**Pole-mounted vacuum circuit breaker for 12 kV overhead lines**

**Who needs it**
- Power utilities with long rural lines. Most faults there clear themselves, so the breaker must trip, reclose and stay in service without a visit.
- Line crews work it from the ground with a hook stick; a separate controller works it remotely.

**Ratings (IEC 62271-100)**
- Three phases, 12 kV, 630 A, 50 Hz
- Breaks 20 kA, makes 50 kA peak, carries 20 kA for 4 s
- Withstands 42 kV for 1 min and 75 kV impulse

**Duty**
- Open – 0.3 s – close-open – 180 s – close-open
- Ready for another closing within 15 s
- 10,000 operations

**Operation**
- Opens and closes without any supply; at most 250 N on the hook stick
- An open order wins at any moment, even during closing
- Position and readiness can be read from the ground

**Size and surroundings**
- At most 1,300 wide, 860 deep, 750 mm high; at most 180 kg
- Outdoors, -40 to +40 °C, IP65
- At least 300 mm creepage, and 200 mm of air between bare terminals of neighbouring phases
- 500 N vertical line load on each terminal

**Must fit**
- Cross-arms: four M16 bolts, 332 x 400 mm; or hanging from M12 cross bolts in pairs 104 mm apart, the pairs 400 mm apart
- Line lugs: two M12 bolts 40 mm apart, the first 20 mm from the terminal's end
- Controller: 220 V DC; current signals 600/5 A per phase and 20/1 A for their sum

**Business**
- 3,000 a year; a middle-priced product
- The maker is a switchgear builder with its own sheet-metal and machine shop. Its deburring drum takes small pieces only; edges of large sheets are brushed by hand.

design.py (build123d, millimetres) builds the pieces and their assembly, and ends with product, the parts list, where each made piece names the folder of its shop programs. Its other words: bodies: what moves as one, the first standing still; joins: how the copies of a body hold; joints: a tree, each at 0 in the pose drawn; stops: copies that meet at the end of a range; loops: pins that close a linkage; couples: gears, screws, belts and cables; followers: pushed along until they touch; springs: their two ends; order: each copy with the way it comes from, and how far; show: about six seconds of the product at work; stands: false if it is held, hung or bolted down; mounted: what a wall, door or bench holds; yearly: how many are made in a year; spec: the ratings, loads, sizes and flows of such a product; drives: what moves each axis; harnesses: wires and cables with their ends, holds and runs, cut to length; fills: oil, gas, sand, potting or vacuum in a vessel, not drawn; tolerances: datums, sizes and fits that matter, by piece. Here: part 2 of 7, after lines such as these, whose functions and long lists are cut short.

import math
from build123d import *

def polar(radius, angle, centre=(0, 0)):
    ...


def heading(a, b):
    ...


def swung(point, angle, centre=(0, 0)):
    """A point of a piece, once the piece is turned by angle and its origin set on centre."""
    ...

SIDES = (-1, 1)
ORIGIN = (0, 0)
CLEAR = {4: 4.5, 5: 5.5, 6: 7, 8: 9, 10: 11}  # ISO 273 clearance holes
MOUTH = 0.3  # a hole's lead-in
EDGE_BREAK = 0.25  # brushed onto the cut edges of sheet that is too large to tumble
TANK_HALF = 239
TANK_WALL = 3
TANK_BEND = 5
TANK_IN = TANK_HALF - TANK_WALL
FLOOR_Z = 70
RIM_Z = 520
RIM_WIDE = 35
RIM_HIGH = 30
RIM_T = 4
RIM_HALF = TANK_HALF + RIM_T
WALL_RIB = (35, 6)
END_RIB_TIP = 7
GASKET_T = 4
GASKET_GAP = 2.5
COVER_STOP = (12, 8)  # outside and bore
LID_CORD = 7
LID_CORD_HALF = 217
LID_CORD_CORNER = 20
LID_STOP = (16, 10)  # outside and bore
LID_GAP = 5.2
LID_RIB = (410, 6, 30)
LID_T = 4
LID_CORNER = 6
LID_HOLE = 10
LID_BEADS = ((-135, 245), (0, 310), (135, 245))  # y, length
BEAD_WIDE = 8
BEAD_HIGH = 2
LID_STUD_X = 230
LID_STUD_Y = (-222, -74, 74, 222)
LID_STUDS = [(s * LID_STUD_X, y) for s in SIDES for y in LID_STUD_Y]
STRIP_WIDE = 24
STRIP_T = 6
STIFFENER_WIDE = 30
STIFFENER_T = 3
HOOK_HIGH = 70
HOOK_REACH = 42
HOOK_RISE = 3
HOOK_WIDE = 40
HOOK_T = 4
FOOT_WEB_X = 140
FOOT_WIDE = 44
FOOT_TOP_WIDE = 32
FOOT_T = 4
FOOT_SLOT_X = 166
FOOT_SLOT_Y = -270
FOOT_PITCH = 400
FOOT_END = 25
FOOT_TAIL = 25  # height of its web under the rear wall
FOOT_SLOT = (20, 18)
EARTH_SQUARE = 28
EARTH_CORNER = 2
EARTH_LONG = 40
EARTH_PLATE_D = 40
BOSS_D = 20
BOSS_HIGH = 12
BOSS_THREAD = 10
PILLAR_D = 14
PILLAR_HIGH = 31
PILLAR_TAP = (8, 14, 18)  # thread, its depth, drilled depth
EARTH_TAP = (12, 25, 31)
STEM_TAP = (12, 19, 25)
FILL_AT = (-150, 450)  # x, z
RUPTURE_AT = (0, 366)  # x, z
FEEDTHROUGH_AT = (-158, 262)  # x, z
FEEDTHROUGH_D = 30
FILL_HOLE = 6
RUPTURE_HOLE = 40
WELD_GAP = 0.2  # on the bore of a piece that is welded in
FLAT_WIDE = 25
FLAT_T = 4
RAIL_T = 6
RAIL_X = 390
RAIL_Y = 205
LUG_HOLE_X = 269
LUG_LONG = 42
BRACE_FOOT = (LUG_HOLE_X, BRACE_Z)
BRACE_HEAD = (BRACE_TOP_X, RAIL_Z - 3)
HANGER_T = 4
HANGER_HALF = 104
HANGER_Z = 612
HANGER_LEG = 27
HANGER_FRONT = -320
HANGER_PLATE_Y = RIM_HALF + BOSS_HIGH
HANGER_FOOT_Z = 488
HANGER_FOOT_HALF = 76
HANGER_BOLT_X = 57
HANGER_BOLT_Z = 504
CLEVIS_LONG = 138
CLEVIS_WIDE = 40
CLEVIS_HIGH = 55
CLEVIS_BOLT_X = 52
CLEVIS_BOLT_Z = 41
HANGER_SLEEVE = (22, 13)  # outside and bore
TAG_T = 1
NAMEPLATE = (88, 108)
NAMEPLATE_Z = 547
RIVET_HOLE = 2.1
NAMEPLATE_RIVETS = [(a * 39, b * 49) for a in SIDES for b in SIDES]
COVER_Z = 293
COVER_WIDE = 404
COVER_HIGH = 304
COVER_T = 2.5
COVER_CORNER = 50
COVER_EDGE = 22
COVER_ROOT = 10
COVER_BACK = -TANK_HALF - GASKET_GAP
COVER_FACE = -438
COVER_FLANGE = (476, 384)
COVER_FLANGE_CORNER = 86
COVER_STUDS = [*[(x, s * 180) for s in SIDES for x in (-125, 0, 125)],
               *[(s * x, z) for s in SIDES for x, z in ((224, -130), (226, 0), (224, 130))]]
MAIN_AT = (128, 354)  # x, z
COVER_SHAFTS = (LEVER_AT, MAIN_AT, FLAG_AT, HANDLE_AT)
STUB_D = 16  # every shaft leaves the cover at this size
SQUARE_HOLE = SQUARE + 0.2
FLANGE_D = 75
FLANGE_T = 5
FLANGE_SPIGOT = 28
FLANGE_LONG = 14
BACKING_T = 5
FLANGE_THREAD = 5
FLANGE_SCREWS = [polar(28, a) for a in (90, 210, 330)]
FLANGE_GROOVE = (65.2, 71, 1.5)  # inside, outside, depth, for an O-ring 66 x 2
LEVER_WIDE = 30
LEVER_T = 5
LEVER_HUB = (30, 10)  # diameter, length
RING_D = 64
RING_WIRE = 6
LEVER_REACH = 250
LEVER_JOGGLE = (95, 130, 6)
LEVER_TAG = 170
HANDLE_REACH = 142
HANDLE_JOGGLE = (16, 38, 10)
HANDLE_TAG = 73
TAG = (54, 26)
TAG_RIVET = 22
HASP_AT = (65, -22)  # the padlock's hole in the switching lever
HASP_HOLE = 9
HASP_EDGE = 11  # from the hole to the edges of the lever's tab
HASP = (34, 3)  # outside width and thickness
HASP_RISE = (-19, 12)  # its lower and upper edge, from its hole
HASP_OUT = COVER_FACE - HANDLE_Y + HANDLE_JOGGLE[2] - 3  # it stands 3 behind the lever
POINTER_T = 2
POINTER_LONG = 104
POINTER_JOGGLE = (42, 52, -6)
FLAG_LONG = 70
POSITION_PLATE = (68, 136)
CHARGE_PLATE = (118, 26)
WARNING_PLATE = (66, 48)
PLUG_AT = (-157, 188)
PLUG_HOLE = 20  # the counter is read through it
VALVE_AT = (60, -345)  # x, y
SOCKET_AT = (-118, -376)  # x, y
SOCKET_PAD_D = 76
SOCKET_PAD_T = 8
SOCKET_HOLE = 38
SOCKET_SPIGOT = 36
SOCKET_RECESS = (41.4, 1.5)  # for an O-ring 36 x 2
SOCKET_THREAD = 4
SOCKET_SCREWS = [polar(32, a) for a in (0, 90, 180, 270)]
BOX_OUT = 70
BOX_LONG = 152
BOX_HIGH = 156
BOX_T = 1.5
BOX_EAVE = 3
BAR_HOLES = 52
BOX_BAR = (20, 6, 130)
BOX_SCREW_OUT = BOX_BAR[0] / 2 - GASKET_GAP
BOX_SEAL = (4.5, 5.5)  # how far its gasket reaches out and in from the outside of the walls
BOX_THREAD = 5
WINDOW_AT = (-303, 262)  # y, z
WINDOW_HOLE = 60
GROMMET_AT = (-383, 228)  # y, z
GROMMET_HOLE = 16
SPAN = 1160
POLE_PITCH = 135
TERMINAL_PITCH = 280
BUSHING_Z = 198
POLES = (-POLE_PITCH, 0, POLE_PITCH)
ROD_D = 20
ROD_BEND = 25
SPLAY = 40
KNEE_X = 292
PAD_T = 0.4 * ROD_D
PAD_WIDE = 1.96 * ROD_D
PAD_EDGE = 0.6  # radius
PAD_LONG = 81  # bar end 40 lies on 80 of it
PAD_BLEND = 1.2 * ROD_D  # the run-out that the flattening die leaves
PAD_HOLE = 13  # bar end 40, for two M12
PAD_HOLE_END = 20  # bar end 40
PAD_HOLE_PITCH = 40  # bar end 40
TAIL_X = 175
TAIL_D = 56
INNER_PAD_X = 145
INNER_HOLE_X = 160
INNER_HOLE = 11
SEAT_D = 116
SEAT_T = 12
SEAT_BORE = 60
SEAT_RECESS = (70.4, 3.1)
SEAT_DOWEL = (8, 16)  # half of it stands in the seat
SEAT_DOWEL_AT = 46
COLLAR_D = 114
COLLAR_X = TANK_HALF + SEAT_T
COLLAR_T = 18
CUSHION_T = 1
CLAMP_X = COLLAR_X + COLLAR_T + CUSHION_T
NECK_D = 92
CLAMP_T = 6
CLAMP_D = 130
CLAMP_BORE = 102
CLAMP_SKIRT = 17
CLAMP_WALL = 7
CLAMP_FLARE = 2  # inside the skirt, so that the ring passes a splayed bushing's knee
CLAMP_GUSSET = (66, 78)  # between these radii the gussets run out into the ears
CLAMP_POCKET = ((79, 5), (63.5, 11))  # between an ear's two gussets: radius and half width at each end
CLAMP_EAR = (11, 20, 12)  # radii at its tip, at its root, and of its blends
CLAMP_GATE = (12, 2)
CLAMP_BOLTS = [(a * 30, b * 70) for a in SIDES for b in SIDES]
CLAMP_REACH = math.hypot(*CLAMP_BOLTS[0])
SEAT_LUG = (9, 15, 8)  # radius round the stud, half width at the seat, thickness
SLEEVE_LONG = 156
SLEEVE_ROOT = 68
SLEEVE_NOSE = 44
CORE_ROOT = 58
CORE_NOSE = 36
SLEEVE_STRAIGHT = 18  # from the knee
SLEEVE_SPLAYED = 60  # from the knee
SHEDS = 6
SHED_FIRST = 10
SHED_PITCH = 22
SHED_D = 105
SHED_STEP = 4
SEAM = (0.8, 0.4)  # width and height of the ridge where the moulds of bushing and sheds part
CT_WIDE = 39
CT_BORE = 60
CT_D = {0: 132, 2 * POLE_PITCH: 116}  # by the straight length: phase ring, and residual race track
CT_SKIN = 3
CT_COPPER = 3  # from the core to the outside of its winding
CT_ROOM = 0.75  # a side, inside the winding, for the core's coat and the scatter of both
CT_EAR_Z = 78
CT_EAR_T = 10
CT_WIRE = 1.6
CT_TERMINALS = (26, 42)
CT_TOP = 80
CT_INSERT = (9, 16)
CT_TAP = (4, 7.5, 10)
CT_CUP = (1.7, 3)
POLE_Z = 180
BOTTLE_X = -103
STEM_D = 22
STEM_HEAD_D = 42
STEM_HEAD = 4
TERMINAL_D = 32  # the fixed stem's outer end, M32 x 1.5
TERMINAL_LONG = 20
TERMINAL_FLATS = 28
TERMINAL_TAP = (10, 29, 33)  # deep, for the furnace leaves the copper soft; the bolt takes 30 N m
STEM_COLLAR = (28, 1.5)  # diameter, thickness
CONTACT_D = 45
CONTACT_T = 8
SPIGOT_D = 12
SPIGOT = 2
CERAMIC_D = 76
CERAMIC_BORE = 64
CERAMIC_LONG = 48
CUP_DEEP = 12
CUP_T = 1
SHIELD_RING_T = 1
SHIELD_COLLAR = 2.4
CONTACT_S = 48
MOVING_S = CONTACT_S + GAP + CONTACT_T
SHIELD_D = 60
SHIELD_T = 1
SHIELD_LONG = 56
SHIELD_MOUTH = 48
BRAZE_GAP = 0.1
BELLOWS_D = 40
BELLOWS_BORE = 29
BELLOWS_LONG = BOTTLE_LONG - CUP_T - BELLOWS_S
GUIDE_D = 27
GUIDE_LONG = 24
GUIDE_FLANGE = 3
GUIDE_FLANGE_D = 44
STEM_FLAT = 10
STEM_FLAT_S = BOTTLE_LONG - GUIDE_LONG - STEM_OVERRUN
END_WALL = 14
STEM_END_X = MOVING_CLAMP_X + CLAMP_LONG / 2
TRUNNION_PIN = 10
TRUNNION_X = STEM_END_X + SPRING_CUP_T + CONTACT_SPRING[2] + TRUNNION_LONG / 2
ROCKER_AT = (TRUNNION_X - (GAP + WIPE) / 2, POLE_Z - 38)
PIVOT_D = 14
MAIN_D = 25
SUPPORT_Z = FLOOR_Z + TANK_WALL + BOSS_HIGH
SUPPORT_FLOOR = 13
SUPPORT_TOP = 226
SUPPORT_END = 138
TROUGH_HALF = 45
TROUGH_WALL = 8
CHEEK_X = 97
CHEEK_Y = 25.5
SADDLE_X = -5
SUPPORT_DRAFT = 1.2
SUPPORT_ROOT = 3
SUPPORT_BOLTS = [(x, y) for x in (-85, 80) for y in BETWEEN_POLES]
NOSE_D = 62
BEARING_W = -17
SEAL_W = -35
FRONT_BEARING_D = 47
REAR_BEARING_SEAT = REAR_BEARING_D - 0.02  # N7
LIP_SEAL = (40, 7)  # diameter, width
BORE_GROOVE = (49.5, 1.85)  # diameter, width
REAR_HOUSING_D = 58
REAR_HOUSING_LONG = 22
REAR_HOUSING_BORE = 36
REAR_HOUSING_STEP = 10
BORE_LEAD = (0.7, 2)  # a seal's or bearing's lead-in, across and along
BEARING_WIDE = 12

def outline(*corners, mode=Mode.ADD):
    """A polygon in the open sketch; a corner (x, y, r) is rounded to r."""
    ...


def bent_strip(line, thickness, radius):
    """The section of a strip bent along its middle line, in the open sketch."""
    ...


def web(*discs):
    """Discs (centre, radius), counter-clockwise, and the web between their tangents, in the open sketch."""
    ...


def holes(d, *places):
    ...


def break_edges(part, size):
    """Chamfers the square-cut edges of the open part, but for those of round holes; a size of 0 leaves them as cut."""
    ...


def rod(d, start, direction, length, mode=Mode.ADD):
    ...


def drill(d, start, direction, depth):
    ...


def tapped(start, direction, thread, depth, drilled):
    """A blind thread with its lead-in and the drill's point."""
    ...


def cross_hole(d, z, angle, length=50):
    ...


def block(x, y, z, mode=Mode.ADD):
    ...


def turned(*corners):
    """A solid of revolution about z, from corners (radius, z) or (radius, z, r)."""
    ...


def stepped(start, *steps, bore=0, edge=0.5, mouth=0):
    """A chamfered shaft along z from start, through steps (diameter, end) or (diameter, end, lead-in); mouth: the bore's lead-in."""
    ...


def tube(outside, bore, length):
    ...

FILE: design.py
def flat_plate(size, thickness, corner=0, hole=0, places=()):
    with BuildPart() as part:
        with BuildSketch():
            outline(*[(a * size[0] / 2, b * size[1] / 2, corner) for a, b in ((-1, -1), (1, -1), (1, 1), (-1, 1))])
            if hole:
                holes(hole, *places)
        extrude(amount=thickness)
    return part.part


UP = (0, 0, 1)
DOWN = (0, 0, -1)
FRONT = (0, -1, 0)
BACK = (0, 1, 0)
LEFT = (-1, 0, 0)
RIGHT = (1, 0, 0)


# ---------------------------------------------------------------- tank
def make_tank_shell():
    """A bushing wall and half the floor."""
    x, top = TANK_HALF - TANK_WALL / 2, RIM_Z - RIM_T - FLOOR_Z
    with BuildPart() as part:
        with BuildSketch(Plane.XZ):
            bent_strip([(0, TANK_WALL / 2), (x, TANK_WALL / 2), (x, top)], TANK_WALL, TANK_BEND)
        extrude(amount=TANK_IN, both=True)
        for y in POLES:
            drill(SEAT_BORE, (TANK_IN, y, BUSHING_Z - FLOOR_Z), RIGHT, TANK_WALL)
    return part.part


def end_wall(edge, *openings):
    corner, top = TANK_BEND + TANK_WALL, RIM_Z - RIM_T
    with BuildPart() as part:
        with BuildSketch():
            outline((-TANK_HALF, top), (-TANK_HALF, FLOOR_Z, corner), (TANK_HALF, FLOOR_Z, corner), (TANK_HALF, top))
            for d, place in openings:
                holes(d, place)
        extrude(amount=TANK_WALL)
        break_edges(part, edge)
    return part.part


def make_front_wall(edge=EDGE_BREAK):
    return end_wall(edge, (NOSE_D + WELD_GAP, MAIN_AT), (FEEDTHROUGH_D + WELD_GAP, FEEDTHROUGH_AT))


def make_rear_wall(edge=EDGE_BREAK):
    return end_wall(edge, (FILL_HOLE, FILL_AT), (RUPTURE_HOLE, RUPTURE_AT))


def make_rim_angle():
    """Mitred at both ends; the corner lies on the x axis."""
    with BuildPart() as part:
        with BuildSketch(Plane.YZ):
            outline((0, 0), (RIM_HIGH, 0), (RIM_HIGH, RIM_T), (RIM_T, RIM_T), (RIM_T, RIM_WIDE), (0, RIM_WIDE))
        extrude(amount=RIM_HALF, both=True)
        with BuildSketch(Plane.XZ):
            outline((-RIM_HALF, 0), (RIM_HALF, 0), (0, RIM_HALF))
        extrude(amount=-RIM_HIGH, mode=Mode.INTERSECT)
    return part.part


def make_wall_rib():
    """It stiffens a wall against the gas, from corner to corner."""
    return flat_plate((2 * TANK_IN, WALL_RIB[0]), WALL_RIB[1])


def make_end_rib():
    """Its ends are cut back, so that they make no hard spot on the bushing walls."""
    half, inner = WALL_RIB[0] / 2, TANK_IN - WALL_RIB[0] + END_RIB_TIP
    end = [(TANK_IN, -half), (TANK_IN, END_RIB_TIP - half), (inner, half, 20)]
    with BuildPart() as part:
        with BuildSketch():
            outline(*end, *[(-x, *rest) for x, *rest in reversed(end)])
        extrude(amount=WALL_RIB[1])
    return part.part


def make_cross_rib():
    """On a bushing wall; welded to two wall ribs, it closes their ring."""
    return flat_plate((2 * (TANK_IN - WALL_RIB[0]), WALL_RIB[0]), WALL_RIB[1])


def make_foot(edge=EDGE_BREAK):
    """It stiffens the floor from wall to wall: behind its sole the web tapers on to the rear wall."""
    half, end, tail = FOOT_T / 2, FOOT_PITCH / 2 + FOOT_END, TANK_HALF - FOOT_SLOT_Y - FOOT_PITCH / 2
    with BuildPart() as part:
        with BuildSketch(Plane.XZ):
            bent_strip([(FOOT_WIDE, half), (half, half), (half, FLOOR_Z - half), (FOOT_TOP_WIDE, FLOOR_Z - half)], FOOT_T, FOOT_T)
        extrude(amount=tail, both=True)
        with BuildSketch(Plane.YZ):
            outline((-end, 0), (end, 0), (end, 3 * FOOT_T), (tail, FLOOR_Z - FOOT_TAIL), (tail, FLOOR_Z), (-end, FLOOR_Z))
        extrude(amount=FOOT_WIDE, mode=Mode.INTERSECT)
        with BuildSketch(), Locations(*[(FOOT_SLOT_X - FOOT_WEB_X, s * FOOT_PITCH / 2) for s in SIDES]):
            SlotOverall(*FOOT_SLOT)  # for M16
        extrude(amount=FOOT_T, mode=Mode.SUBTRACT)
        break_edges(part, edge)
    return part.part


def make_left_foot(edge=EDGE_BREAK):
    """The right foot's blank, bent the other way."""
    with BuildPart() as part:
        add(make_foot(edge))
        mirror(about=Plane.YZ, mode=Mode.REPLACE)
    return part.part


def make_foot_tie():
    return flat_plate((2 * FOOT_WEB_X, FLAT_WIDE), FLAT_T)


def make_boss():
    return stepped(0, (BOSS_D, BOSS_HIGH), bore=BOSS_THREAD, mouth=MOUTH)


def make_pillar():
    with BuildPart() as part:
        add(stepped(0, (PILLAR_D, PILLAR_HIGH)))
        tapped((0, 0, PILLAR_HIGH), DOWN, *PILLAR_TAP)
    return part.part


def make_earth_boss():
    with BuildPart() as part:
        add(flat_plate((EARTH_SQUARE, EARTH_SQUARE), EARTH_LONG, EARTH_CORNER))
        tapped((0, 0, EARTH_LONG), DOWN, *EARTH_TAP)
    return part.part


def make_earth_plate():
    with BuildPart() as part:
        rod(EARTH_PLATE_D, (0, 0, 0), UP, TAG_T)
    return part.part


def make_bushing_seat():
    """The recess takes an O-ring 62 x 4, round the bushing's spigot; a dowel keeps the bushing from turning."""
    wall, floor = SEAT_RECESS[0] / 2, SEAT_T - SEAT_RECESS[1]
    with BuildPart() as part:
        add(turned((SEAT_BORE / 2, 0), (SEAT_D / 2, 0), (SEAT_D / 2, SEAT_T - 0.5), (SEAT_D / 2 - 0.5, SEAT_T), (wall + MOUTH, SEAT_T),
                   (wall, SEAT_T - MOUTH), (wall, floor, 0.5), (SEAT_BORE / 2, floor)))
        drill(SEAT_DOWEL[0] + 0.1, (0, SEAT_DOWEL_AT, SEAT_T), DOWN, SEAT_DOWEL[1] / 2)
    return part.part


def make_seat_lug():
    """Welded to wall and seat, it leads a stud's pull into the seat. The origin lies under the stud."""
    nose, root, thickness = SEAT_LUG
    with BuildPart() as part:
        with BuildSketch():
            web(((SEAT_D / 2 - CLAMP_REACH - 5, 0), root), (ORIGIN, nose))
            holes(SEAT_D + WELD_GAP, (-CLAMP_REACH, 0))
        extrude(amount=thickness)
    return part.part


def seat_bore(d, start, end, stock):
    """A bore with its lead-in at the upper end; stock: what is left on its wall until the tank is welded."""
    wall, (wide, long) = d / 2 - stock, BORE_LEAD
    add(turned((0, start), (wall, start), (wall, end - long * (1 + stock / wide)), (d / 2 + wide, end), (0, end)), mode=Mode.SUBTRACT)


def make_front_housing(stock=0):
    """Two lip seals, bearing 6005 and its circlip; the nose locates the mechanism. z is the depth w."""
    back = SEAL_W - 3
    with BuildPart() as part:
        rod(NOSE_D, (0, 0, back), UP, -back)
        chamfer(part.edges().sort_by(Axis.Z)[-1], 0.5)
        drill(MAIN_D + 2, (0, 0, back), UP, -back)
        seat_bore(LIP_SEAL[0], SEAL_W, BEARING_W, stock)
        seat_bore(FRONT_BEARING_D, BEARING_W, 0, stock)
        drill(BORE_GROOVE[0], (0, 0, BEARING_W + BEARING_WIDE), UP, BORE_GROOVE[1])
    return part.part


def make_rear_housing(stock=0):
    """Bearing 6004 is pressed in by its outer ring, as far as the step."""
    with BuildPart() as part:
        add(tube(REAR_HOUSING_D, REAR_HOUSING_BORE, REAR_HOUSING_LONG))
        seat_bore(REAR_BEARING_SEAT, REAR_HOUSING_STEP, REAR_HOUSING_LONG, stock)
    return part.part


def make_frame_lug():
    with BuildPart() as part:
        with BuildSketch():
            outline((0, -FLAT_WIDE / 2), (LUG_LONG, -FLAT_WIDE / 2, 2), (LUG_LONG, FLAT_WIDE / 2, 2), (0, FLAT_WIDE / 2))
            holes(CLEAR[8], (LUG_HOLE_X - TANK_HALF, 0))
        extrude(amount=FLAT_T / 2, both=True)
    return part.part


def make_side_rail(edge=EDGE_BREAK):
    """The origin lies between its two bolt holes."""
    out, half = RAIL_X - RAIL_T / 2 - LUG_HOLE_X, RAIL_Y + (FLAT_T - RAIL_T) / 2
    with BuildPart() as part:
        with BuildSketch():
            bent_strip([(-14, -half), (out, -half), (out, half), (-14, half)], RAIL_T, 2 * RAIL_T)
        extrude(amount=FLAT_WIDE / 2, both=True)
        cross_hole(CLEAR[8], 0, 90, 2 * (RAIL_Y + FLAT_T))
        break_edges(part, edge)
    return part.part


def make_brace():
    end = math.dist(BRACE_FOOT, BRACE_HEAD) + 8
    with BuildPart() as part:
        with BuildSketch():
            outline((-13, -FLAT_WIDE / 2, 6), (end, -FLAT_WIDE / 2, 2), (end, FLAT_WIDE / 2, 2), (-13, FLAT_WIDE / 2, 6))
            holes(CLEAR[8])
        extrude(amount=FLAT_T / 2, both=True)
    return part.part


# ---------------------------------------------------------------- lid and hanger
def lid_blank(hole=LID_HOLE):
    return flat_plate((2 * RIM_HALF, 2 * RIM_HALF), LID_T, LID_CORNER, hole, LID_STUDS)


def make_lid(blank=None, edge=EDGE_BREAK):
    with BuildPart() as part:
        add(blank or lid_blank())
        break_edges(part, edge)
        for level, mode in ((LID_T, Mode.ADD), (0, Mode.SUBTRACT)):
            for y, length in LID_BEADS:
                with BuildSketch(Plane.XY.offset(level)), Locations((0, y)):
                    SlotOverall(length + 2 * BEAD_HIGH, BEAD_WIDE + 2 * BEAD_HIGH)
                extrude(amount=BEAD_HIGH, taper=45, mode=mode)
    return part.part


def make_lid_gasket():
    """Round cord inside the studs, squeezed by a quarter."""
    with BuildSketch() as plan:
        RectangleRounded(2 * LID_CORD_HALF, 2 * LID_CORD_HALF, LID_CORD_CORNER)
    with BuildPart() as part:
        with BuildSketch(Plane.XZ), Locations((LID_CORD_HALF, 0)):
            Circle(LID_CORD / 2)
        sweep(path=plan.wire())
    return part.part


def make_lid_stop():
    return tube(*LID_STOP, LID_GAP)  # the nuts clamp the lid on these, not on the cord


def make_lid_rib():
    return flat_plate(LID_RIB[:2], LID_RIB[2])  # they carry the gas load to the studs, and hold the unbolted edges down


def make_lid_strip(edge=EDGE_BREAK):
    with BuildPart() as part:
        add(flat_plate((STRIP_WIDE, 2 * RIM_HALF), STRIP_T, LID_CORNER, LID_HOLE, [(0, y) for y in LID_STUD_Y]))
        break_edges(part, edge)
    return part.part


def make_lid_stiffener():
    return flat_plate((2 * LID_STUD_X - STRIP_WIDE, STIFFENER_WIDE), STIFFENER_T)


def make_lid_hook():
    with BuildPart() as part:
        with BuildSketch(Plane.XZ):
            bent_strip([(0, 0), (0, HOOK_HIGH), (-HOOK_REACH, HOOK_HIGH + HOOK_RISE)], HOOK_T, 4)
        extrude(amount=HOOK_WIDE / 2, both=True)
    return part.part


def make_hanger_channel(edge=EDGE_BREAK):
    x = HANGER_HALF - HANGER_T / 2
    with BuildPart() as part:
        with BuildSketch(Plane.XZ):
            bent_strip([(-x, -HANGER_LEG), (-x, -HANGER_T / 2), (x, -HANGER_T / 2), (x, -HANGER_LEG)], HANGER_T, HANGER_T)
        extrude(amount=HANGER_FRONT - HANGER_PLATE_Y - HANGER_T)
        break_edges(part, edge)
    return part.part


def make_hanger_plate():
    top, half = HANGER_Z - HANGER_T - HANGER_BOLT_Z, HANGER_HALF - HANGER_T - 0.5
    foot = HANGER_FOOT_Z - HANGER_BOLT_Z
    with BuildPart() as part:
        with BuildSketch():
            outline((-HANGER_FOOT_HALF, foot, 3), (HANGER_FOOT_HALF, foot, 3), (half, top, 5), (-half, top, 5))
            holes(CLEAR[10], *[(s * HANGER_BOLT_X, 0) for s in SIDES])
            holes(RIVET_HOLE + 0.1, *[(x, z + NAMEPLATE_Z - HANGER_BOLT_Z) for x, z in NAMEPLATE_RIVETS])
        extrude(amount=HANGER_T)
    return part.part


def make_hanger_clevis():
    y = (CLEVIS_WIDE - HANGER_T) / 2
    with BuildPart() as part:
        with BuildSketch(Plane.YZ):
            bent_strip([(-y, CLEVIS_HIGH), (-y, HANGER_T / 2), (y, HANGER_T / 2), (y, CLEVIS_HIGH)], HANGER_T, HANGER_T)
        extrude(amount=CLEVIS_LONG / 2, both=True)
        for s in SIDES:
            drill(HANGER_SLEEVE[1], (s * CLEVIS_BOLT_X, -CLEVIS_WIDE / 2, CLEVIS_BOLT_Z), BACK, CLEVIS_WIDE)
    return part.part


def make_hanger_sleeve():
    return stepped(HANGER_T, (HANGER_SLEEVE[0], CLEVIS_WIDE - HANGER_T), bore=HANGER_SLEEVE[1])  # the pole's eye bolt hangs on it


def make_nameplate():
    return flat_plate(NAMEPLATE, TAG_T, 3, RIVET_HOLE, NAMEPLATE_RIVETS)


# ---------------------------------------------------------------- cover
def pan(inset, base):
    """The cover's outside, or with an inset its inside, standing on a slab that reaches down to base."""
    level, depth = COVER_T - inset, COVER_BACK - COVER_FACE - inset
    with BuildPart() as part:
        with BuildSketch(Plane.XY.offset(base)):
            RectangleRounded(COVER_FLANGE[0] + 2 * inset, COVER_FLANGE[1] + 2 * inset, COVER_FLANGE_CORNER)
        extrude(amount=level - base)
        with BuildSketch(Plane.XY.offset(level)):
            RectangleRounded(COVER_WIDE - 2 * inset, COVER_HIGH - 2 * inset, COVER_CORNER - inset)
        extrude(amount=depth - level)
        fillet(part.faces().filter_by(Plane.XY).sort_by(Axis.Z)[1].inner_wires()[0].edges(), COVER_ROOT + inset)
        fillet(part.faces().sort_by(Axis.Z)[-1].edges(), COVER_EDGE - inset)
    return part.part


def drawn_cover():
    with BuildPart() as part:
        add(pan(0, 0))
        add(pan(COVER_T, -1), mode=Mode.SUBTRACT)
    return part.part


def cover_holes():
    """Diameter, place on the outside and way in, of each hole that is pierced after drawing."""
    face = [(FLANGE_SPIGOT + 2, at) for at in COVER_SHAFTS] + [(FLANGE_THREAD + 1, swung(p, 0, at)) for at in COVER_SHAFTS
                                                               for p in FLANGE_SCREWS] + [(PLUG_HOLE, PLUG_AT)]
    return [*[(CLEAR[6], (*at, COVER_T), DOWN) for at in COVER_STUDS],
            *[(d, (x, z - COVER_Z, COVER_BACK - COVER_FACE), DOWN) for d, (x, z) in face],
            (FILL_HOLE, (VALVE_AT[0], COVER_HIGH / 2, COVER_BACK - VALVE_AT[1]), FRONT),
            (SOCKET_HOLE, (SOCKET_AT[0], -COVER_HIGH / 2, COVER_BACK - SOCKET_AT[1]), BACK),
            *[(d, (-COVER_WIDE / 2, z - COVER_Z, COVER_BACK - y), RIGHT)
              for d, (y, z) in ((WINDOW_HOLE, WINDOW_AT), (GROMMET_HOLE, GROMMET_AT))]]


def make_cover():
    """Deep-drawn along z from the middle of its flange."""
    with BuildPart() as part:
        add(drawn_cover())
        break_edges(part, EDGE_BREAK)
        for d, at, way in cover_holes():
            drill(d, at, way, COVER_T)
    return part.part


def make_cover_gasket():
    """Closed-cell EPDM sponge."""
    with BuildPart() as part:
        with BuildSketch():
            RectangleRounded(*COVER_FLANGE, COVER_FLANGE_CORNER)
            RectangleRounded(COVER_WIDE + 2 * COVER_ROOT, COVER_HIGH + 2 * COVER_ROOT, COVER_CORNER + COVER_ROOT, mode=Mode.SUBTRACT)
            holes(COVER_STOP[0], *COVER_STUDS)
        extrude(amount=GASKET_T / 2, both=True)
    return part.part


def make_cover_stop():
    return tube(*COVER_STOP, GASKET_GAP)  # the nuts clamp the cover on these, not on the sponge


def shaft_flange(*bore):
    """Die-cast round a bore. The O-ring in its back seals on the cover, outside the screws."""
    back, rim, spigot, draft = FLANGE_T - FLANGE_LONG, FLANGE_D / 2, FLANGE_SPIGOT / 2, 0.2
    inner, outer, deep, hole = FLANGE_GROOVE[0] / 2, FLANGE_GROOVE[1] / 2, FLANGE_GROOVE[2], (FLANGE_THREAD + 1) / 2
    groove = [(inner, 0), (inner + draft, deep), (outer - draft, deep), (outer, 0)]
    with BuildPart() as part:
        add(turned(*bore, (spigot - 0.5, back, 0.8), (spigot, 0, 0.8), *groove, (rim, 0), (rim, 2.2), (rim - draft, FLANGE_T, 1)))
        with Locations(*FLANGE_SCREWS):
            Cone(hole - draft, hole + draft, FLANGE_T, align=(Align.CENTER, Align.CENTER, Align.MIN), mode=Mode.SUBTRACT)
    return part.part


def make_shaft_flange():
    """The shaft's O-rings run in its bore."""
    bore, back = STUB_D / 2 + 0.05, FLANGE_T - FLANGE_LONG
    return shaft_flange((bore, FLANGE_T), (bore, back + 2), (bore + 0.8, back))


def make_backing_ring():
    with BuildPart() as part:
        with BuildSketch():
            Circle(FLANGE_D / 2 - 1)
            holes(FLANGE_SPIGOT + 8)
            holes(FLANGE_THREAD, *FLANGE_SCREWS)
        extrude(amount=BACKING_T)
    return part.part


def make_socket_pad():
    """Welded all round; the cover's wall closes its threads."""
    with BuildPart() as part:
        with BuildSketch():
            Circle(SOCKET_PAD_D / 2)
            holes(SOCKET_SPIGOT + 0.3)
            holes(SOCKET_THREAD, *SOCKET_SCREWS)
        extrude(amount=SOCKET_PAD_T)
        drill(SOCKET_RECESS[0], (0, 0, SOCKET_PAD_T), DOWN, SOCKET_RECESS[1])
    return part.part


def make_side_box():
    """The origin is its lower front corner, on the gasket."""
    half = BOX_T / 2
    with BuildPart() as part:
        with BuildSketch():
            bent_strip([(0, half), (half - BOX_OUT, half), (half - BOX_OUT, BOX_LONG - half), (0, BOX_LONG - half)], BOX_T, BOX_T)
        extrude(amount=BOX_HIGH)
        for s in SIDES:
            drill(CLEAR[BOX_THREAD], (-BOX_SCREW_OUT, 0, BOX_HIGH / 2 + s * BAR_HOLES), BACK, BOX_T)
    return part.part


def make_side_box_roof():
    with BuildPart() as part:
        with BuildSketch(Plane.YZ):
            bent_strip([(-BOX_EAVE, -8), (-BOX_EAVE, BOX_T / 2), (BOX_LONG + BOX_EAVE, BOX_T / 2), (BOX_LONG + BOX_EAVE, -8)], BOX_T, BOX_T)
        extrude(amount=-BOX_OUT - BOX_EAVE)
    return part.part


def make_side_box_floor():
    wide = BOX_OUT - BOX_T
    screws = [(wide / 2 - BOX_SCREW_OUT, s * BAR_HOLES) for s in SIDES]
    return flat_plate((wide, BOX_LONG - 2 * BOX_T), BOX_T, BOX_T, CLEAR[BOX_THREAD], screws)


def make_side_box_gasket():
    """Closed-cell EPDM sponge, stuck on the cover round the two bars; the box's edge presses into it."""
    out, inward = BOX_SEAL
    with BuildPart() as part:
        with BuildSketch():
            RectangleRounded(BOX_LONG + 2 * out, BOX_HIGH + 2 * out, 3)
            Rectangle(BOX_LONG - 2 * inward, BOX_HIGH - 2 * inward, mode=Mode.SUBTRACT)
            for side, angle in ((BOX_LONG, 0), (BOX_HIGH, 90)):
                with Locations(polar((BOX_BAR[1] - side) / 2 + BOX_T, angle)):
                    Rectangle(*BOX_BAR[1:], rotation=angle, mode=Mode.SUBTRACT)
        extrude(amount=GASKET_T / 2, both=True)
    return part.part


def make_side_box_bar():
    return flat_plate((BOX_BAR[0], BOX_BAR[2]), BOX_BAR[1], 0, BOX_THREAD, [(0, s * BAR_HOLES) for s in SIDES])


# ---------------------------------------------------------------- levers and pointers
def ring_bar(line, rings, tags):
    """A joggled flat bar on a square, hollowed for its rings and drilled for its tags."""
    with BuildPart() as part:
        with BuildSketch(Plane.XZ):
            bent_strip([(x, z + LEVER_T / 2) for x, z in line], LEVER_T, 5)
        extrude(amount=LEVER_WIDE / 2, both=True)
        with BuildSketch():
            Rectangle(SQUARE_HOLE, SQUARE_HOLE)
            with Locations(*[(x, 0) for x in rings]):
                Circle(RING_D / 2)
            with Locations(*[(x + s * TAG_RIVET, 0) for x in tags for s in SIDES]):
                Circle(RIVET_HOLE / 2)
        extrude(amount=20, mode=Mode.SUBTRACT)
    return part.part


def make_charging_lever():
    start, end, rise = LEVER_JOGGLE
    return ring_bar([(-16, 0), (start, 0), (end, rise), (LEVER_REACH - RING_D / 2 + 3, rise)], [LEVER_REACH], [LEVER_TAG])


def make_switching_lever():
    """Its tab takes the padlock that holds it at OPEN."""
    start, end, rise = HANDLE_JOGGLE
    half = [(start, 0), (end, rise), (HANDLE_REACH - RING_D / 2 + 3, rise)]
    (x, y), root = HASP_AT, 1 - LEVER_WIDE / 2
    left, right, low = x - HASP_EDGE, x + HASP_EDGE, y - HASP_EDGE
    with BuildPart() as part:
        add(ring_bar([(-a, z) for a, z in reversed(half)] + half, [-HANDLE_REACH, HANDLE_REACH], [-HANDLE_TAG, HANDLE_TAG]))
        with BuildSketch(Plane.XY.offset(rise)):
            outline((left, root), (left, low, 6), (right, low, 6), (right, root))
        extrude(amount=LEVER_T)
        drill(HASP_HOLE, (x, y, rise), UP, LEVER_T)
    return part.part


def make_hasp():
    """Its hole meets the switching lever's at OPEN only; at rest each piece covers the other's hole. The origin lies behind the hole."""
    (wide, thickness), (low, high) = HASP, HASP_RISE
    x, z = (wide - thickness) / 2, HASP_OUT - thickness / 2
    with BuildPart() as part:
        with BuildSketch(Plane.XZ.offset(-(low + high) / 2)):
            bent_strip([(-x, 0), (-x, z), (x, z), (x, 0)], thickness, thickness)
        extrude(amount=(high - low) / 2, both=True)
        drill(HASP_HOLE, (0, 0, 0), UP, HASP_OUT)
    return part.part


def make_lever_hub():
    """Welded behind a lever, it lengthens the grip on the square."""
    with BuildPart() as part:
        with BuildSketch():
            Circle(LEVER_HUB[0] / 2)
            Rectangle(SQUARE_HOLE, SQUARE_HOLE, mode=Mode.SUBTRACT)
        extrude(amount=LEVER_HUB[1])
    return part.part


def make_hook_ring():
    with BuildPart() as part:
        Torus((RING_D - RING_WIRE) / 2, RING_WIRE / 2)
    return part.part


def make_tag():
    return flat_plate(TAG, TAG_T, 1.5, RIVET_HOLE, [(s * TAG_RIVET, 0) for s in SIDES])


def pointer(length, hub, line):
    with BuildPart() as part:
        with BuildSketch(Plane.XZ):
            bent_strip([(x, z + POINTER_T / 2) for x, z in line], POINTER_T, POINTER_T)
        extrude(amount=hub + 1, both=True)
        with BuildSketch():
            web((ORIGIN, hub), ((length - 12, 0), 4))
            outline((length - 13, -8, 1), (length + 1, 0, 1), (length - 13, 8, 1))
            Rectangle(SQUARE_HOLE, SQUARE_HOLE, mode=Mode.SUBTRACT)
        extrude(amount=20, both=True, mode=Mode.INTERSECT)
    return part.part


def make_position_pointer():
    start, end, rise = POINTER_JOGGLE
    return pointer(POINTER_LONG, 15, [(-20, 0), (start, 0), (end, rise), (POINTER_LONG + 5, rise)])


def make_charge_pointer():
    return pointer(FLAG_LONG, 12, [(-20, 0), (FLAG_LONG + 5, 0)])


def make_position_plate():
    return flat_plate(POSITION_PLATE, TAG_T, 2)


def make_charge_plate():
    return flat_plate(CHARGE_PLATE, TAG_T, 2)


def make_warning_plate():
    return flat_plate(WARNING_PLATE, TAG_T, 2)


# ---------------------------------------------------------------- bushings: x runs out from the middle of the tank
def along(point, angle=0):
    """The plane across a bushing's axis at a point of its plan."""
    return Plane((*point, 0), x_dir=UP, z_dir=(*polar(1, angle), 0))


def pad(root, way, length, hole, places):
    """A rod's end pressed flat, from the point where the flat begins. Each corner of the flat runs out into a quarter of the round."""
    x, y = root
    with BuildSketch() as section:
        RectangleRounded(PAD_T, PAD_WIDE, PAD_EDGE)
    flat, rod_end = along(root) * section.face(), along((x - way * PAD_BLEND, y))
    quarters = [Edge.make_circle(ROD_D / 2, rod_end, 90 * k, 90 * k + 90) for k in range(4)]
    corners = [flat.edges().filter_by(GeomType.CIRCLE).sort_by_distance(quarter @ 0.5)[0] for quarter in quarters]
    skin = [Face.make_surface_from_curves(*pair) for pair in zip(quarters, corners)]
    skin += [Face(Wire.make_polygon([quarters[k] @ 0, corners[k - 1] @ 1, corners[k] @ 0])) for k in range(4)]
    with BuildPart() as part:
        add(Solid(Shell([*skin, flat, Face(Wire(quarters))])))
        extrude(flat, amount=way * length, dir=RIGHT)
        for at in places:
            drill(hole, (at, y, -PAD_T / 2), UP, PAD_T)
    return part.part


def conductor(offset):
    start, end, tip = TAIL_X + PAD_BLEND, SPAN / 2 - PAD_LONG - PAD_BLEND, SPAN / 2 - PAD_HOLE_END
    with BuildPart() as part:
        with BuildLine():
            if offset:
                FilletPolyline((start, 0), (KNEE_X, 0), (KNEE_X + offset / math.tan(math.radians(SPLAY)), offset), (end, offset),
                               radius=ROD_BEND)
            else:
                Line((start, 0), (end, 0))
        with BuildSketch(along((start, 0))):
            Circle(ROD_D / 2)
        sweep()
        add(pad((TAIL_X, 0), -1, TAIL_X - INNER_PAD_X, INNER_HOLE, [INNER_HOLE_X]))
        add(pad((SPAN / 2 - PAD_LONG, offset), 1, PAD_LONG, PAD_HOLE, [tip, tip - PAD_HOLE_PITCH]))
    return part.part


def make_straight_conductor():
    return conductor(0)


def make_splayed_conductor():
    return conductor(TERMINAL_PITCH - POLE_PITCH)

def bushing_body(angle, reach, insert):
    """Epoxy gelled round the conductor: tail, collar, neck, and the core under the sheds."""
    root, neck = along(polar(reach, angle, (KNEE_X, 0)), angle), along((CLAMP_X + CLAMP_T, 0))
    with BuildPart() as part:
        with Locations(along(ORIGIN)):
            add(turned((0, TAIL_X + 1), (TAIL_D / 2 - 2, TAIL_X + 1, 3), (TAIL_D / 2, TANK_HALF), (SEAT_BORE / 2 - 0.15, TANK_HALF + 3),
                       (SEAT_BORE / 2 - 0.15, COLLAR_X), (COLLAR_D / 2, COLLAR_X, 1), (COLLAR_D / 2, COLLAR_X + COLLAR_T, 1),
                       (NECK_D / 2, COLLAR_X + COLLAR_T, 1.5), (NECK_D / 2, CLAMP_X + CLAMP_T), (0, CLAMP_X + CLAMP_T)))
        with BuildSketch(neck):
            Circle(NECK_D / 2)
        with BuildSketch(root):
            Circle(SLEEVE_ROOT / 2)
        loft()
        with BuildSketch():
            outline(*[tuple(plane.from_local_coords((0, s * (d / 2 + SEAM[1]))))[:2]
                      for plane, d, s in ((neck, NECK_D, 1), (root, SLEEVE_ROOT, 1), (root, SLEEVE_ROOT, -1), (neck, NECK_D, -1))])
        extrude(amount=SEAM[0] / 2, both=True)
        with Locations(root):
            Cone(CORE_ROOT / 2, CORE_NOSE / 2, SLEEVE_LONG, align=(Align.CENTER, Align.CENTER, Align.MIN))
        for s in SIDES:
            drill(SEAT_DOWEL[0] + 0.3, (COLLAR_X, 0, s * SEAT_DOWEL_AT), RIGHT, SEAT_DOWEL[1] / 2 + 0.5)
        add(insert, mode=Mode.SUBTRACT)
    return part.part


def make_straight_bushing():
    return bushing_body(0, SLEEVE_STRAIGHT, make_straight_conductor())


def make_splayed_bushing():
    return bushing_body(SPLAY, SLEEVE_SPLAYED, make_splayed_conductor())


def make_shed_sleeve():
    def trunk(z):
        return (SLEEVE_ROOT + (SLEEVE_NOSE - SLEEVE_ROOT) * z / SLEEVE_LONG) / 2

    corners = [(CORE_ROOT / 2, 0), (SLEEVE_ROOT / 2, 0)]
    for k in range(SHEDS):
        z, tip = SHED_FIRST + k * SHED_PITCH, (SHED_D - k * SHED_STEP) / 2
        corners += [(trunk(z - 4), z - 4, 3), (tip, z - 1.5, 1.2), (tip, z + 1.5, 1.2), (trunk(z + 7), z + 7, 3)]
    corners += [(SLEEVE_NOSE / 2, SLEEVE_LONG, 2), (CORE_NOSE / 2, SLEEVE_LONG)]
    end = SLEEVE_LONG - 3
    with BuildPart() as seam:
        with BuildSketch(Plane.YZ):
            outline(*corners)
            offset(amount=SEAM[1])
            outline((trunk(0) - 2, 0), (SHED_D, 0), (SHED_D, end), (trunk(end) - 2, end), mode=Mode.INTERSECT)
        extrude(amount=SEAM[0] / 2, both=True)
    with BuildPart() as part:
        add([turned(*corners), seam.part, Rot(0, 0, 180) * seam.part])
    return part.part


def make_collar_cushion():
    """A hard self-adhesive film that keeps the ring's edges off the epoxy."""
    with BuildPart() as part:
        with BuildSketch():
            Circle(COLLAR_D / 2)
            holes(CLAMP_BORE)
        extrude(amount=CUSHION_T)
    return part.part


def make_clamp_ring():
    """A die-cast ring with a skirt and four gusseted ears. It bears on the collar alone, and 4 N m on each nut clamp that with 9 kN.

    The ring then bears 130 MPa. The collar stays flat on its seat up to 160 N m and tips at 460; 500 N on the terminal give 145.
    """
    (tip, root, blend), bore = CLAMP_EAR, CLAMP_D / 2 - CLAMP_WALL
    pocket = [*CLAMP_POCKET, *[(r, -half) for r, half in reversed(CLAMP_POCKET)]]
    with BuildSketch() as plan:
        Circle(CLAMP_D / 2)
        for at in CLAMP_BOLTS:
            web((polar(NECK_D / 2, heading(ORIGIN, at)), root), (at, tip))
        fillet([v for v in plan.vertices() if abs(math.hypot(v.X, v.Y) - CLAMP_D / 2) < 0.01 and abs(v.Y) > 1], blend)
    with BuildPart() as core:
        with BuildSketch():
            outline(*[(*corner, 2) for corner in pocket])
        extrude(amount=CLAMP_SKIRT, dir=DOWN, taper=-2)
        fillet(core.faces().sort_by(Axis.Z)[-1].edges(), 1)
    with BuildPart() as part:
        extrude(plan.sketch, amount=-CLAMP_SKIRT, taper=1.5)
        for at in CLAMP_BOLTS:
            add(core.part, rotation=(0, 0, heading(ORIGIN, at)), mode=Mode.SUBTRACT)
        add(turned((bore, 0), (CLAMP_GUSSET[1], 0), (CLAMP_GUSSET[0], -CLAMP_SKIRT), (bore + CLAMP_FLARE, -CLAMP_SKIRT)),
            mode=Mode.INTERSECT)
        extrude(plan.sketch, amount=CLAMP_T, taper=3)
        fillet([e for e in part.edges().filter_by(GeomType.CIRCLE) if abs(e.radius - bore) < 0.01], 0.8)
        # the gate's stub
        block((CLAMP_D / 2 - 2, CLAMP_D / 2 + 0.1), (-CLAMP_GATE[0] / 2, CLAMP_GATE[0] / 2), (0, CLAMP_GATE[1]))
        for d, places in ((CLAMP_BORE, [ORIGIN]), (CLEAR[8], CLAMP_BOLTS)):
            with Locations(*places):
                Cone(d / 2, d / 2 + 0.4, CLAMP_T, align=(Align.CENTER, Align.CENTER, Align.MIN), mode=Mode.SUBTRACT)
    return part.part


# ---------------------------------------------------------------- current transformers
def ct_ring(straight, inset, edge=0):
    """A ring, or with a straight length a race track, inset from the outside of the transformer's case."""
    with BuildPart() as part:
        with BuildSketch(Plane.XY.offset(inset)):
            for d, mode in ((CT_D[straight] - 2 * inset, Mode.ADD), (CT_BORE + 2 * inset, Mode.SUBTRACT)):
                SlotCenterToCenter(straight, d, mode=mode) if straight else Circle(d / 2, mode=mode)
        extrude(amount=CT_WIDE - 2 * inset)
        if edge:
            fillet(part.faces().filter_by(Plane.XY).edges(), edge)
    return part.part


def ct_terminals(straight):
    """S1 and S2, on top of the case at the end that lies toward the mechanism."""
    return [Location(Plane(((-1 if straight else 1) * (straight / 2 + x), CT_TOP, CT_WIDE / 2), x_dir=RIGHT, z_dir=BACK))
            for x in CT_TERMINALS]


def ct_wound(straight):
    """Core and winding as one, with the wire's two ends led up to the terminals."""
    with BuildPart() as part:
        add(ct_ring(straight, CT_SKIN, CT_COPPER))
        for x, terminal in zip(CT_TERMINALS, ct_terminals(straight)):
            rim = math.sqrt((CT_D[straight] / 2 - CT_SKIN - 1) ** 2 - x * x)
            tip = CT_CUP[1] - CT_INSERT[1] - 0.1
            rod(CT_WIRE, (terminal * Pos(0, 0, tip)).position, FRONT, CT_TOP + tip - rim)
    return part.part


def ct_winding(straight):
    """The turns bed on one face of the core, and stand clear of its other three."""
    with BuildPart() as part:
        add(ct_wound(straight))
        add(ct_ring(straight, CT_SKIN + CT_COPPER - CT_ROOM), mode=Mode.SUBTRACT)
        drill(3, (0, (CT_BORE + CT_D[straight]) / 4, CT_WIDE), DOWN, CT_SKIN + CT_COPPER)  # the core vents here under vacuum
    return part.part


def ct_case(straight):
    """Epoxy gelled round the wound core and its terminals; the mould parts at the ears' seats."""
    with BuildPart() as part:
        for reach in (-CT_EAR_T, CT_WIDE - CT_EAR_T):
            for d, taper, mode in ((CT_D[straight] + 1, 1, Mode.ADD), (CT_BORE - 1, -1, Mode.SUBTRACT)):
                with BuildSketch(Plane.XY.offset(CT_EAR_T)):
                    SlotCenterToCenter(straight, d) if straight else Circle(d / 2)
                extrude(amount=reach, taper=taper, mode=mode)
        fillet(part.faces().filter_by(Plane.XY).edges(), CT_SKIN)
        ears = [(x, s) for x in {-straight / 2, straight / 2} for s in SIDES]
        with BuildSketch(Plane.XY.offset(CT_EAR_T)):
            for x, s in ears:
                web(((x, s * (CT_D[straight] / 2 - 8)), 16), ((x, s * CT_EAR_Z), 11))
        extrude(amount=-CT_EAR_T, taper=1)
        for x, s in ears:
            drill(CLEAR[8], (x, s * CT_EAR_Z, 0), UP, CT_EAR_T)
        first, last = ((-1 if straight else 1) * (straight / 2 + x + s * 8) for x, s in zip(CT_TERMINALS, SIDES))
        with BuildSketch(Plane.XY.offset(CT_EAR_T)):
            outline((first, CT_BORE / 2), (last, CT_BORE / 2 - 4), (last, CT_TOP, 3), (first, CT_TOP, 3))
        extrude(amount=CT_WIDE - 2 * CT_EAR_T, dir=UP)
        add(ct_wound(straight), mode=Mode.SUBTRACT)
        with Locations(*ct_terminals(straight)):
            add(terminal_slug(), mode=Mode.SUBTRACT)
    return part.part


def terminal_slug():
    d, length = CT_INSERT
    return turned((0, -length), (d / 2, -length), (d / 2, -7), (d / 2 - 1, -7), (d / 2 - 1, -5), (d / 2, -5), (d / 2, 0), (0, 0))


def make_transformer_terminal():
    """Knurled and grooved, so that the resin holds it; the winding's end is soldered into its foot."""
    with BuildPart() as part:
        add(terminal_slug())
        tapped((0, 0, 0), DOWN, *CT_TAP)
        drill(CT_CUP[0], (0, 0, -CT_INSERT[1]), UP, CT_CUP[1])
    return part.part


def make_phase_core():
    return ct_ring(0, CT_SKIN + CT_COPPER)


def make_phase_winding():
    return ct_winding(0)  # 600/5 A, 10P10 at 10 VA: the core gives 28 V at 1.7 T


def make_phase_case():
    return ct_case(0)


def make_residual_core():
    return ct_ring(2 * POLE_PITCH, CT_SKIN + CT_COPPER)


def make_residual_winding():
    """20/1 A, round all three phases. Its six sections lie in parallel, so that each phase's own flux is cancelled where it arises."""
    return ct_winding(2 * POLE_PITCH)


def make_residual_case():
    return ct_case(2 * POLE_PITCH)


# ---------------------------------------------------------------- vacuum interrupter
def drawn(line, thickness, radius=3):
    with BuildPart() as part:
        with BuildSketch(Plane.XZ):
            bent_strip(line, thickness, radius)
        revolve(axis=Axis.Z)
    return part.part


def end_cup(hole):
    """Kovar, which shrinks as the ceramic does; only its thin edge is brazed to it."""
    half, wall = CUP_T / 2, (CERAMIC_BORE + CERAMIC_D) / 4
    return drawn([(hole / 2, half), (wall, half), (wall, CUP_DEEP)], CUP_T)


def make_fixed_cup():
    return end_cup(STEM_D + BRAZE_GAP)


def make_moving_cup():
    return end_cup(GUIDE_D + BRAZE_GAP)


def make_ceramic():
    return stepped(0, (CERAMIC_D, CERAMIC_LONG), bore=CERAMIC_BORE)


def make_vapour_shield():
    """Its turned-in end keeps the arc's vapour off the ceramic's joint."""
    wall = (SHIELD_D - SHIELD_T) / 2
    return drawn([(SHIELD_MOUTH / 2, SHIELD_T / 2), (wall, SHIELD_T / 2), (wall, SHIELD_LONG)], SHIELD_T, 4)


def make_shield_ring():
    """The vapour shield is brazed into its collar."""
    bore, rim, t = (SHIELD_D + BRAZE_GAP) / 2, (CERAMIC_D - 1) / 2, SHIELD_RING_T
    return turned((bore, 0), (rim, 0), (rim, t), (bore + t / 2, t), (bore + t / 2, t + SHIELD_COLLAR), (bore, t + SHIELD_COLLAR))


def make_bellows_shield():
    wall = BELLOWS_D / 2 + 3.5
    return drawn([((STEM_D + BRAZE_GAP) / 2, SHIELD_T / 2), (wall, SHIELD_T / 2), (wall, 20)], SHIELD_T)


def make_bellows():
    return tube(BELLOWS_D, BELLOWS_BORE, BELLOWS_LONG)


def make_contact():
    """Four slots drive the arc round the rim."""
    with BuildPart() as part:
        socket = (SPIGOT_D + BRAZE_GAP) / 2
        add(turned((0, SPIGOT + BRAZE_GAP), (socket, SPIGOT + BRAZE_GAP), (socket, 0.5), (socket + 0.5, 0), (CONTACT_D / 2, 0, 1),
                   (CONTACT_D / 2, CONTACT_T, 2.5), (8, CONTACT_T), (7, CONTACT_T - 1), (0, CONTACT_T - 1)))
        with BuildSketch(), PolarLocations(11, 4), Locations((0, 13)):
            SlotOverall(24, 2.5, rotation=90)
        extrude(amount=CONTACT_T, mode=Mode.SUBTRACT)
    return part.part


def make_fixed_contact():
    """Of the other hand: face to face the petals lie over each other, and the current makes a loop through the arc."""
    with BuildPart() as part:
        add(make_contact())
        mirror(about=Plane.XZ, mode=Mode.REPLACE)
    return part.part


def make_fixed_stem():
    """Its head bears on the support's wall, where its flats keep it from turning; the braid is bolted to its end."""
    with BuildPart() as part:
        add(stepped(-TERMINAL_LONG, (TERMINAL_D, 0), (STEM_HEAD_D, STEM_HEAD), (STEM_D, CONTACT_S - CONTACT_T),
                    (SPIGOT_D, CONTACT_S - CONTACT_T + SPIGOT)))
        for s in SIDES:
            block((-TERMINAL_D, TERMINAL_D), (s * TERMINAL_FLATS / 2, s * TERMINAL_D), (-TERMINAL_LONG, 0), Mode.SUBTRACT)
        tapped((0, 0, -TERMINAL_LONG), UP, *TERMINAL_TAP)
    return part.part


def make_moving_stem():
    """The flat runs in the guide, so that the bellows is never twisted. The shield's collar stands clear of the contact's petals."""
    end = STEM_END_X - BOTTLE_X
    with BuildPart() as part:
        add(stepped(MOVING_S - SPIGOT, (SPIGOT_D, MOVING_S), (STEM_D, MOVING_S + STEM_HEAD - STEM_COLLAR[1]),
                    (STEM_COLLAR[0], MOVING_S + STEM_HEAD), (STEM_D, end)))
        block((-STEM_D, STEM_D), (STEM_FLAT, STEM_D), (STEM_FLAT_S, end), Mode.SUBTRACT)
        tapped((0, 0, end), DOWN, *STEM_TAP)
    return part.part


def guide_bore():
    """It fits the stem and its flat at the outer end, and opens by the core's draft."""
    with BuildPart() as part:
        for z, play in ((GUIDE_FLANGE, 0.1), (-GUIDE_LONG, 0.45)):
            with BuildSketch(Plane.XY.offset(z)):
                Circle(STEM_D / 2 + play)
                with Locations((0, STEM_FLAT + play)):
                    Rectangle(STEM_D, STEM_D, align=(Align.CENTER, Align.MIN), mode=Mode.SUBTRACT)
                fillet(vertices().group_by(Axis.Y)[-1], 1.5)
        loft(ruled=True)
    return part.part


def make_stem_guide():
    seat, rim = GUIDE_D / 2, GUIDE_FLANGE_D / 2
    relief = [(seat, 1, 1), (seat + 2, 1, 2), (seat + 4, 0)]
    with BuildPart() as part:
        add(turned((0, -GUIDE_LONG), (seat - 0.35, -GUIDE_LONG, 0.5), *relief, (rim, 0), (rim - 0.05, GUIDE_FLANGE, 1), (0, GUIDE_FLANGE)))
        add(guide_bore(), mode=Mode.SUBTRACT)
    return part.part


# ---------------------------------------------------------------- poles and main shaft
def rib_section(middle, thickness, top, draft):
    """A wall on the support's floor, with its draft and root radii, in the open sketch."""
    floor, foot, head = SUPPORT_Z + SUPPORT_FLOOR, (thickness + draft) / 2, (thickness - draft) / 2
    side = [(foot + SUPPORT_ROOT, floor - 1), (foot + SUPPORT_ROOT, floor), (foot, floor, SUPPORT_ROOT), (head, top, 2)]
    outline(*[(middle + u, *rest) for u, *rest in side], *[(middle - u, *rest) for u, *rest in reversed(side)])


def make_pole_support():
    """Three troughs on one floor; the end walls take the contact force, the cheeks carry rockers and trunnions."""
    start, floor, outer = BOTTLE_X - END_WALL, SUPPORT_Z + SUPPORT_FLOOR, TROUGH_HALF + TROUGH_WALL
    half, lip, wall = POLE_PITCH + outer + 2 * SUPPORT_ROOT, TRUNNION_X + TRUNNION_PIN / 2, TROUGH_HALF + TROUGH_WALL / 2
    with BuildPart() as part:
        block((start, SUPPORT_END), (-half, half), (SUPPORT_Z, floor))
        for y in POLES:
            for s in SIDES:
                with BuildSketch(Plane.YZ.offset(start)):
                    rib_section(y + s * wall, TROUGH_WALL, SUPPORT_TOP, SUPPORT_DRAFT)
                extrude(amount=SUPPORT_END - start)
                with BuildSketch(Plane.XZ.offset(-y - s * (CHEEK_Y + wall) / 2)):
                    outline((CHEEK_X - 6, floor - 1), (SUPPORT_END, floor - 1), (SUPPORT_END, POLE_Z - 6, 2), (lip, POLE_Z - 6),
                            (lip, POLE_Z + 16, 4), (CHEEK_X + 14, POLE_Z + 16, 4), (CHEEK_X, POLE_Z - 12, 10),
                            (CHEEK_X - SUPPORT_DRAFT, floor, SUPPORT_ROOT), (CHEEK_X - 6, floor))
                extrude(amount=(wall - CHEEK_Y) / 2, both=True)
            with BuildSketch(Plane.XZ.offset(-y)):
                rib_section(start + END_WALL / 2, END_WALL, POLE_Z + 30, 0)
                rib_section(SADDLE_X, 10, POLE_Z - 10, SUPPORT_DRAFT)
            extrude(amount=wall, both=True)
            drill(CERAMIC_D + 0.4, (SADDLE_X - 10, y, POLE_Z), RIGHT, 20)
            with BuildSketch(Plane.YZ.offset(start)), Locations((y, POLE_Z)):
                Circle(TERMINAL_D / 2 + 0.2)
                Rectangle(2 * TERMINAL_D, TERMINAL_FLATS + 0.4, mode=Mode.INTERSECT)
            extrude(amount=END_WALL, mode=Mode.SUBTRACT)
            block((CHEEK_X, lip), [y + s * (TROUGH_HALF - 8) for s in SIDES], [POLE_Z + s * (TRUNNION_PIN + 0.1) / 2 for s in SIDES],
                  Mode.SUBTRACT)
        with BuildSketch(Plane.XZ):
            outline((start, SUPPORT_Z, 2), (SUPPORT_END, SUPPORT_Z, 2), (SUPPORT_END, SUPPORT_TOP + 1, 20), (start, SUPPORT_TOP + 1, 12))
        extrude(amount=half, both=True, mode=Mode.INTERSECT)
        drill(PIVOT_D + 0.1, (ROCKER_AT[0], -half, ROCKER_AT[1]), BACK, 2 * half)
        for at in SUPPORT_BOLTS:
            drill(CLEAR[10], (*at, SUPPORT_Z), UP, SUPPORT_FLOOR)
    return part.part


def make_pivot_rod():
    half = POLE_PITCH + TROUGH_HALF + TROUGH_WALL
    return stepped(-half, (PIVOT_D, half))
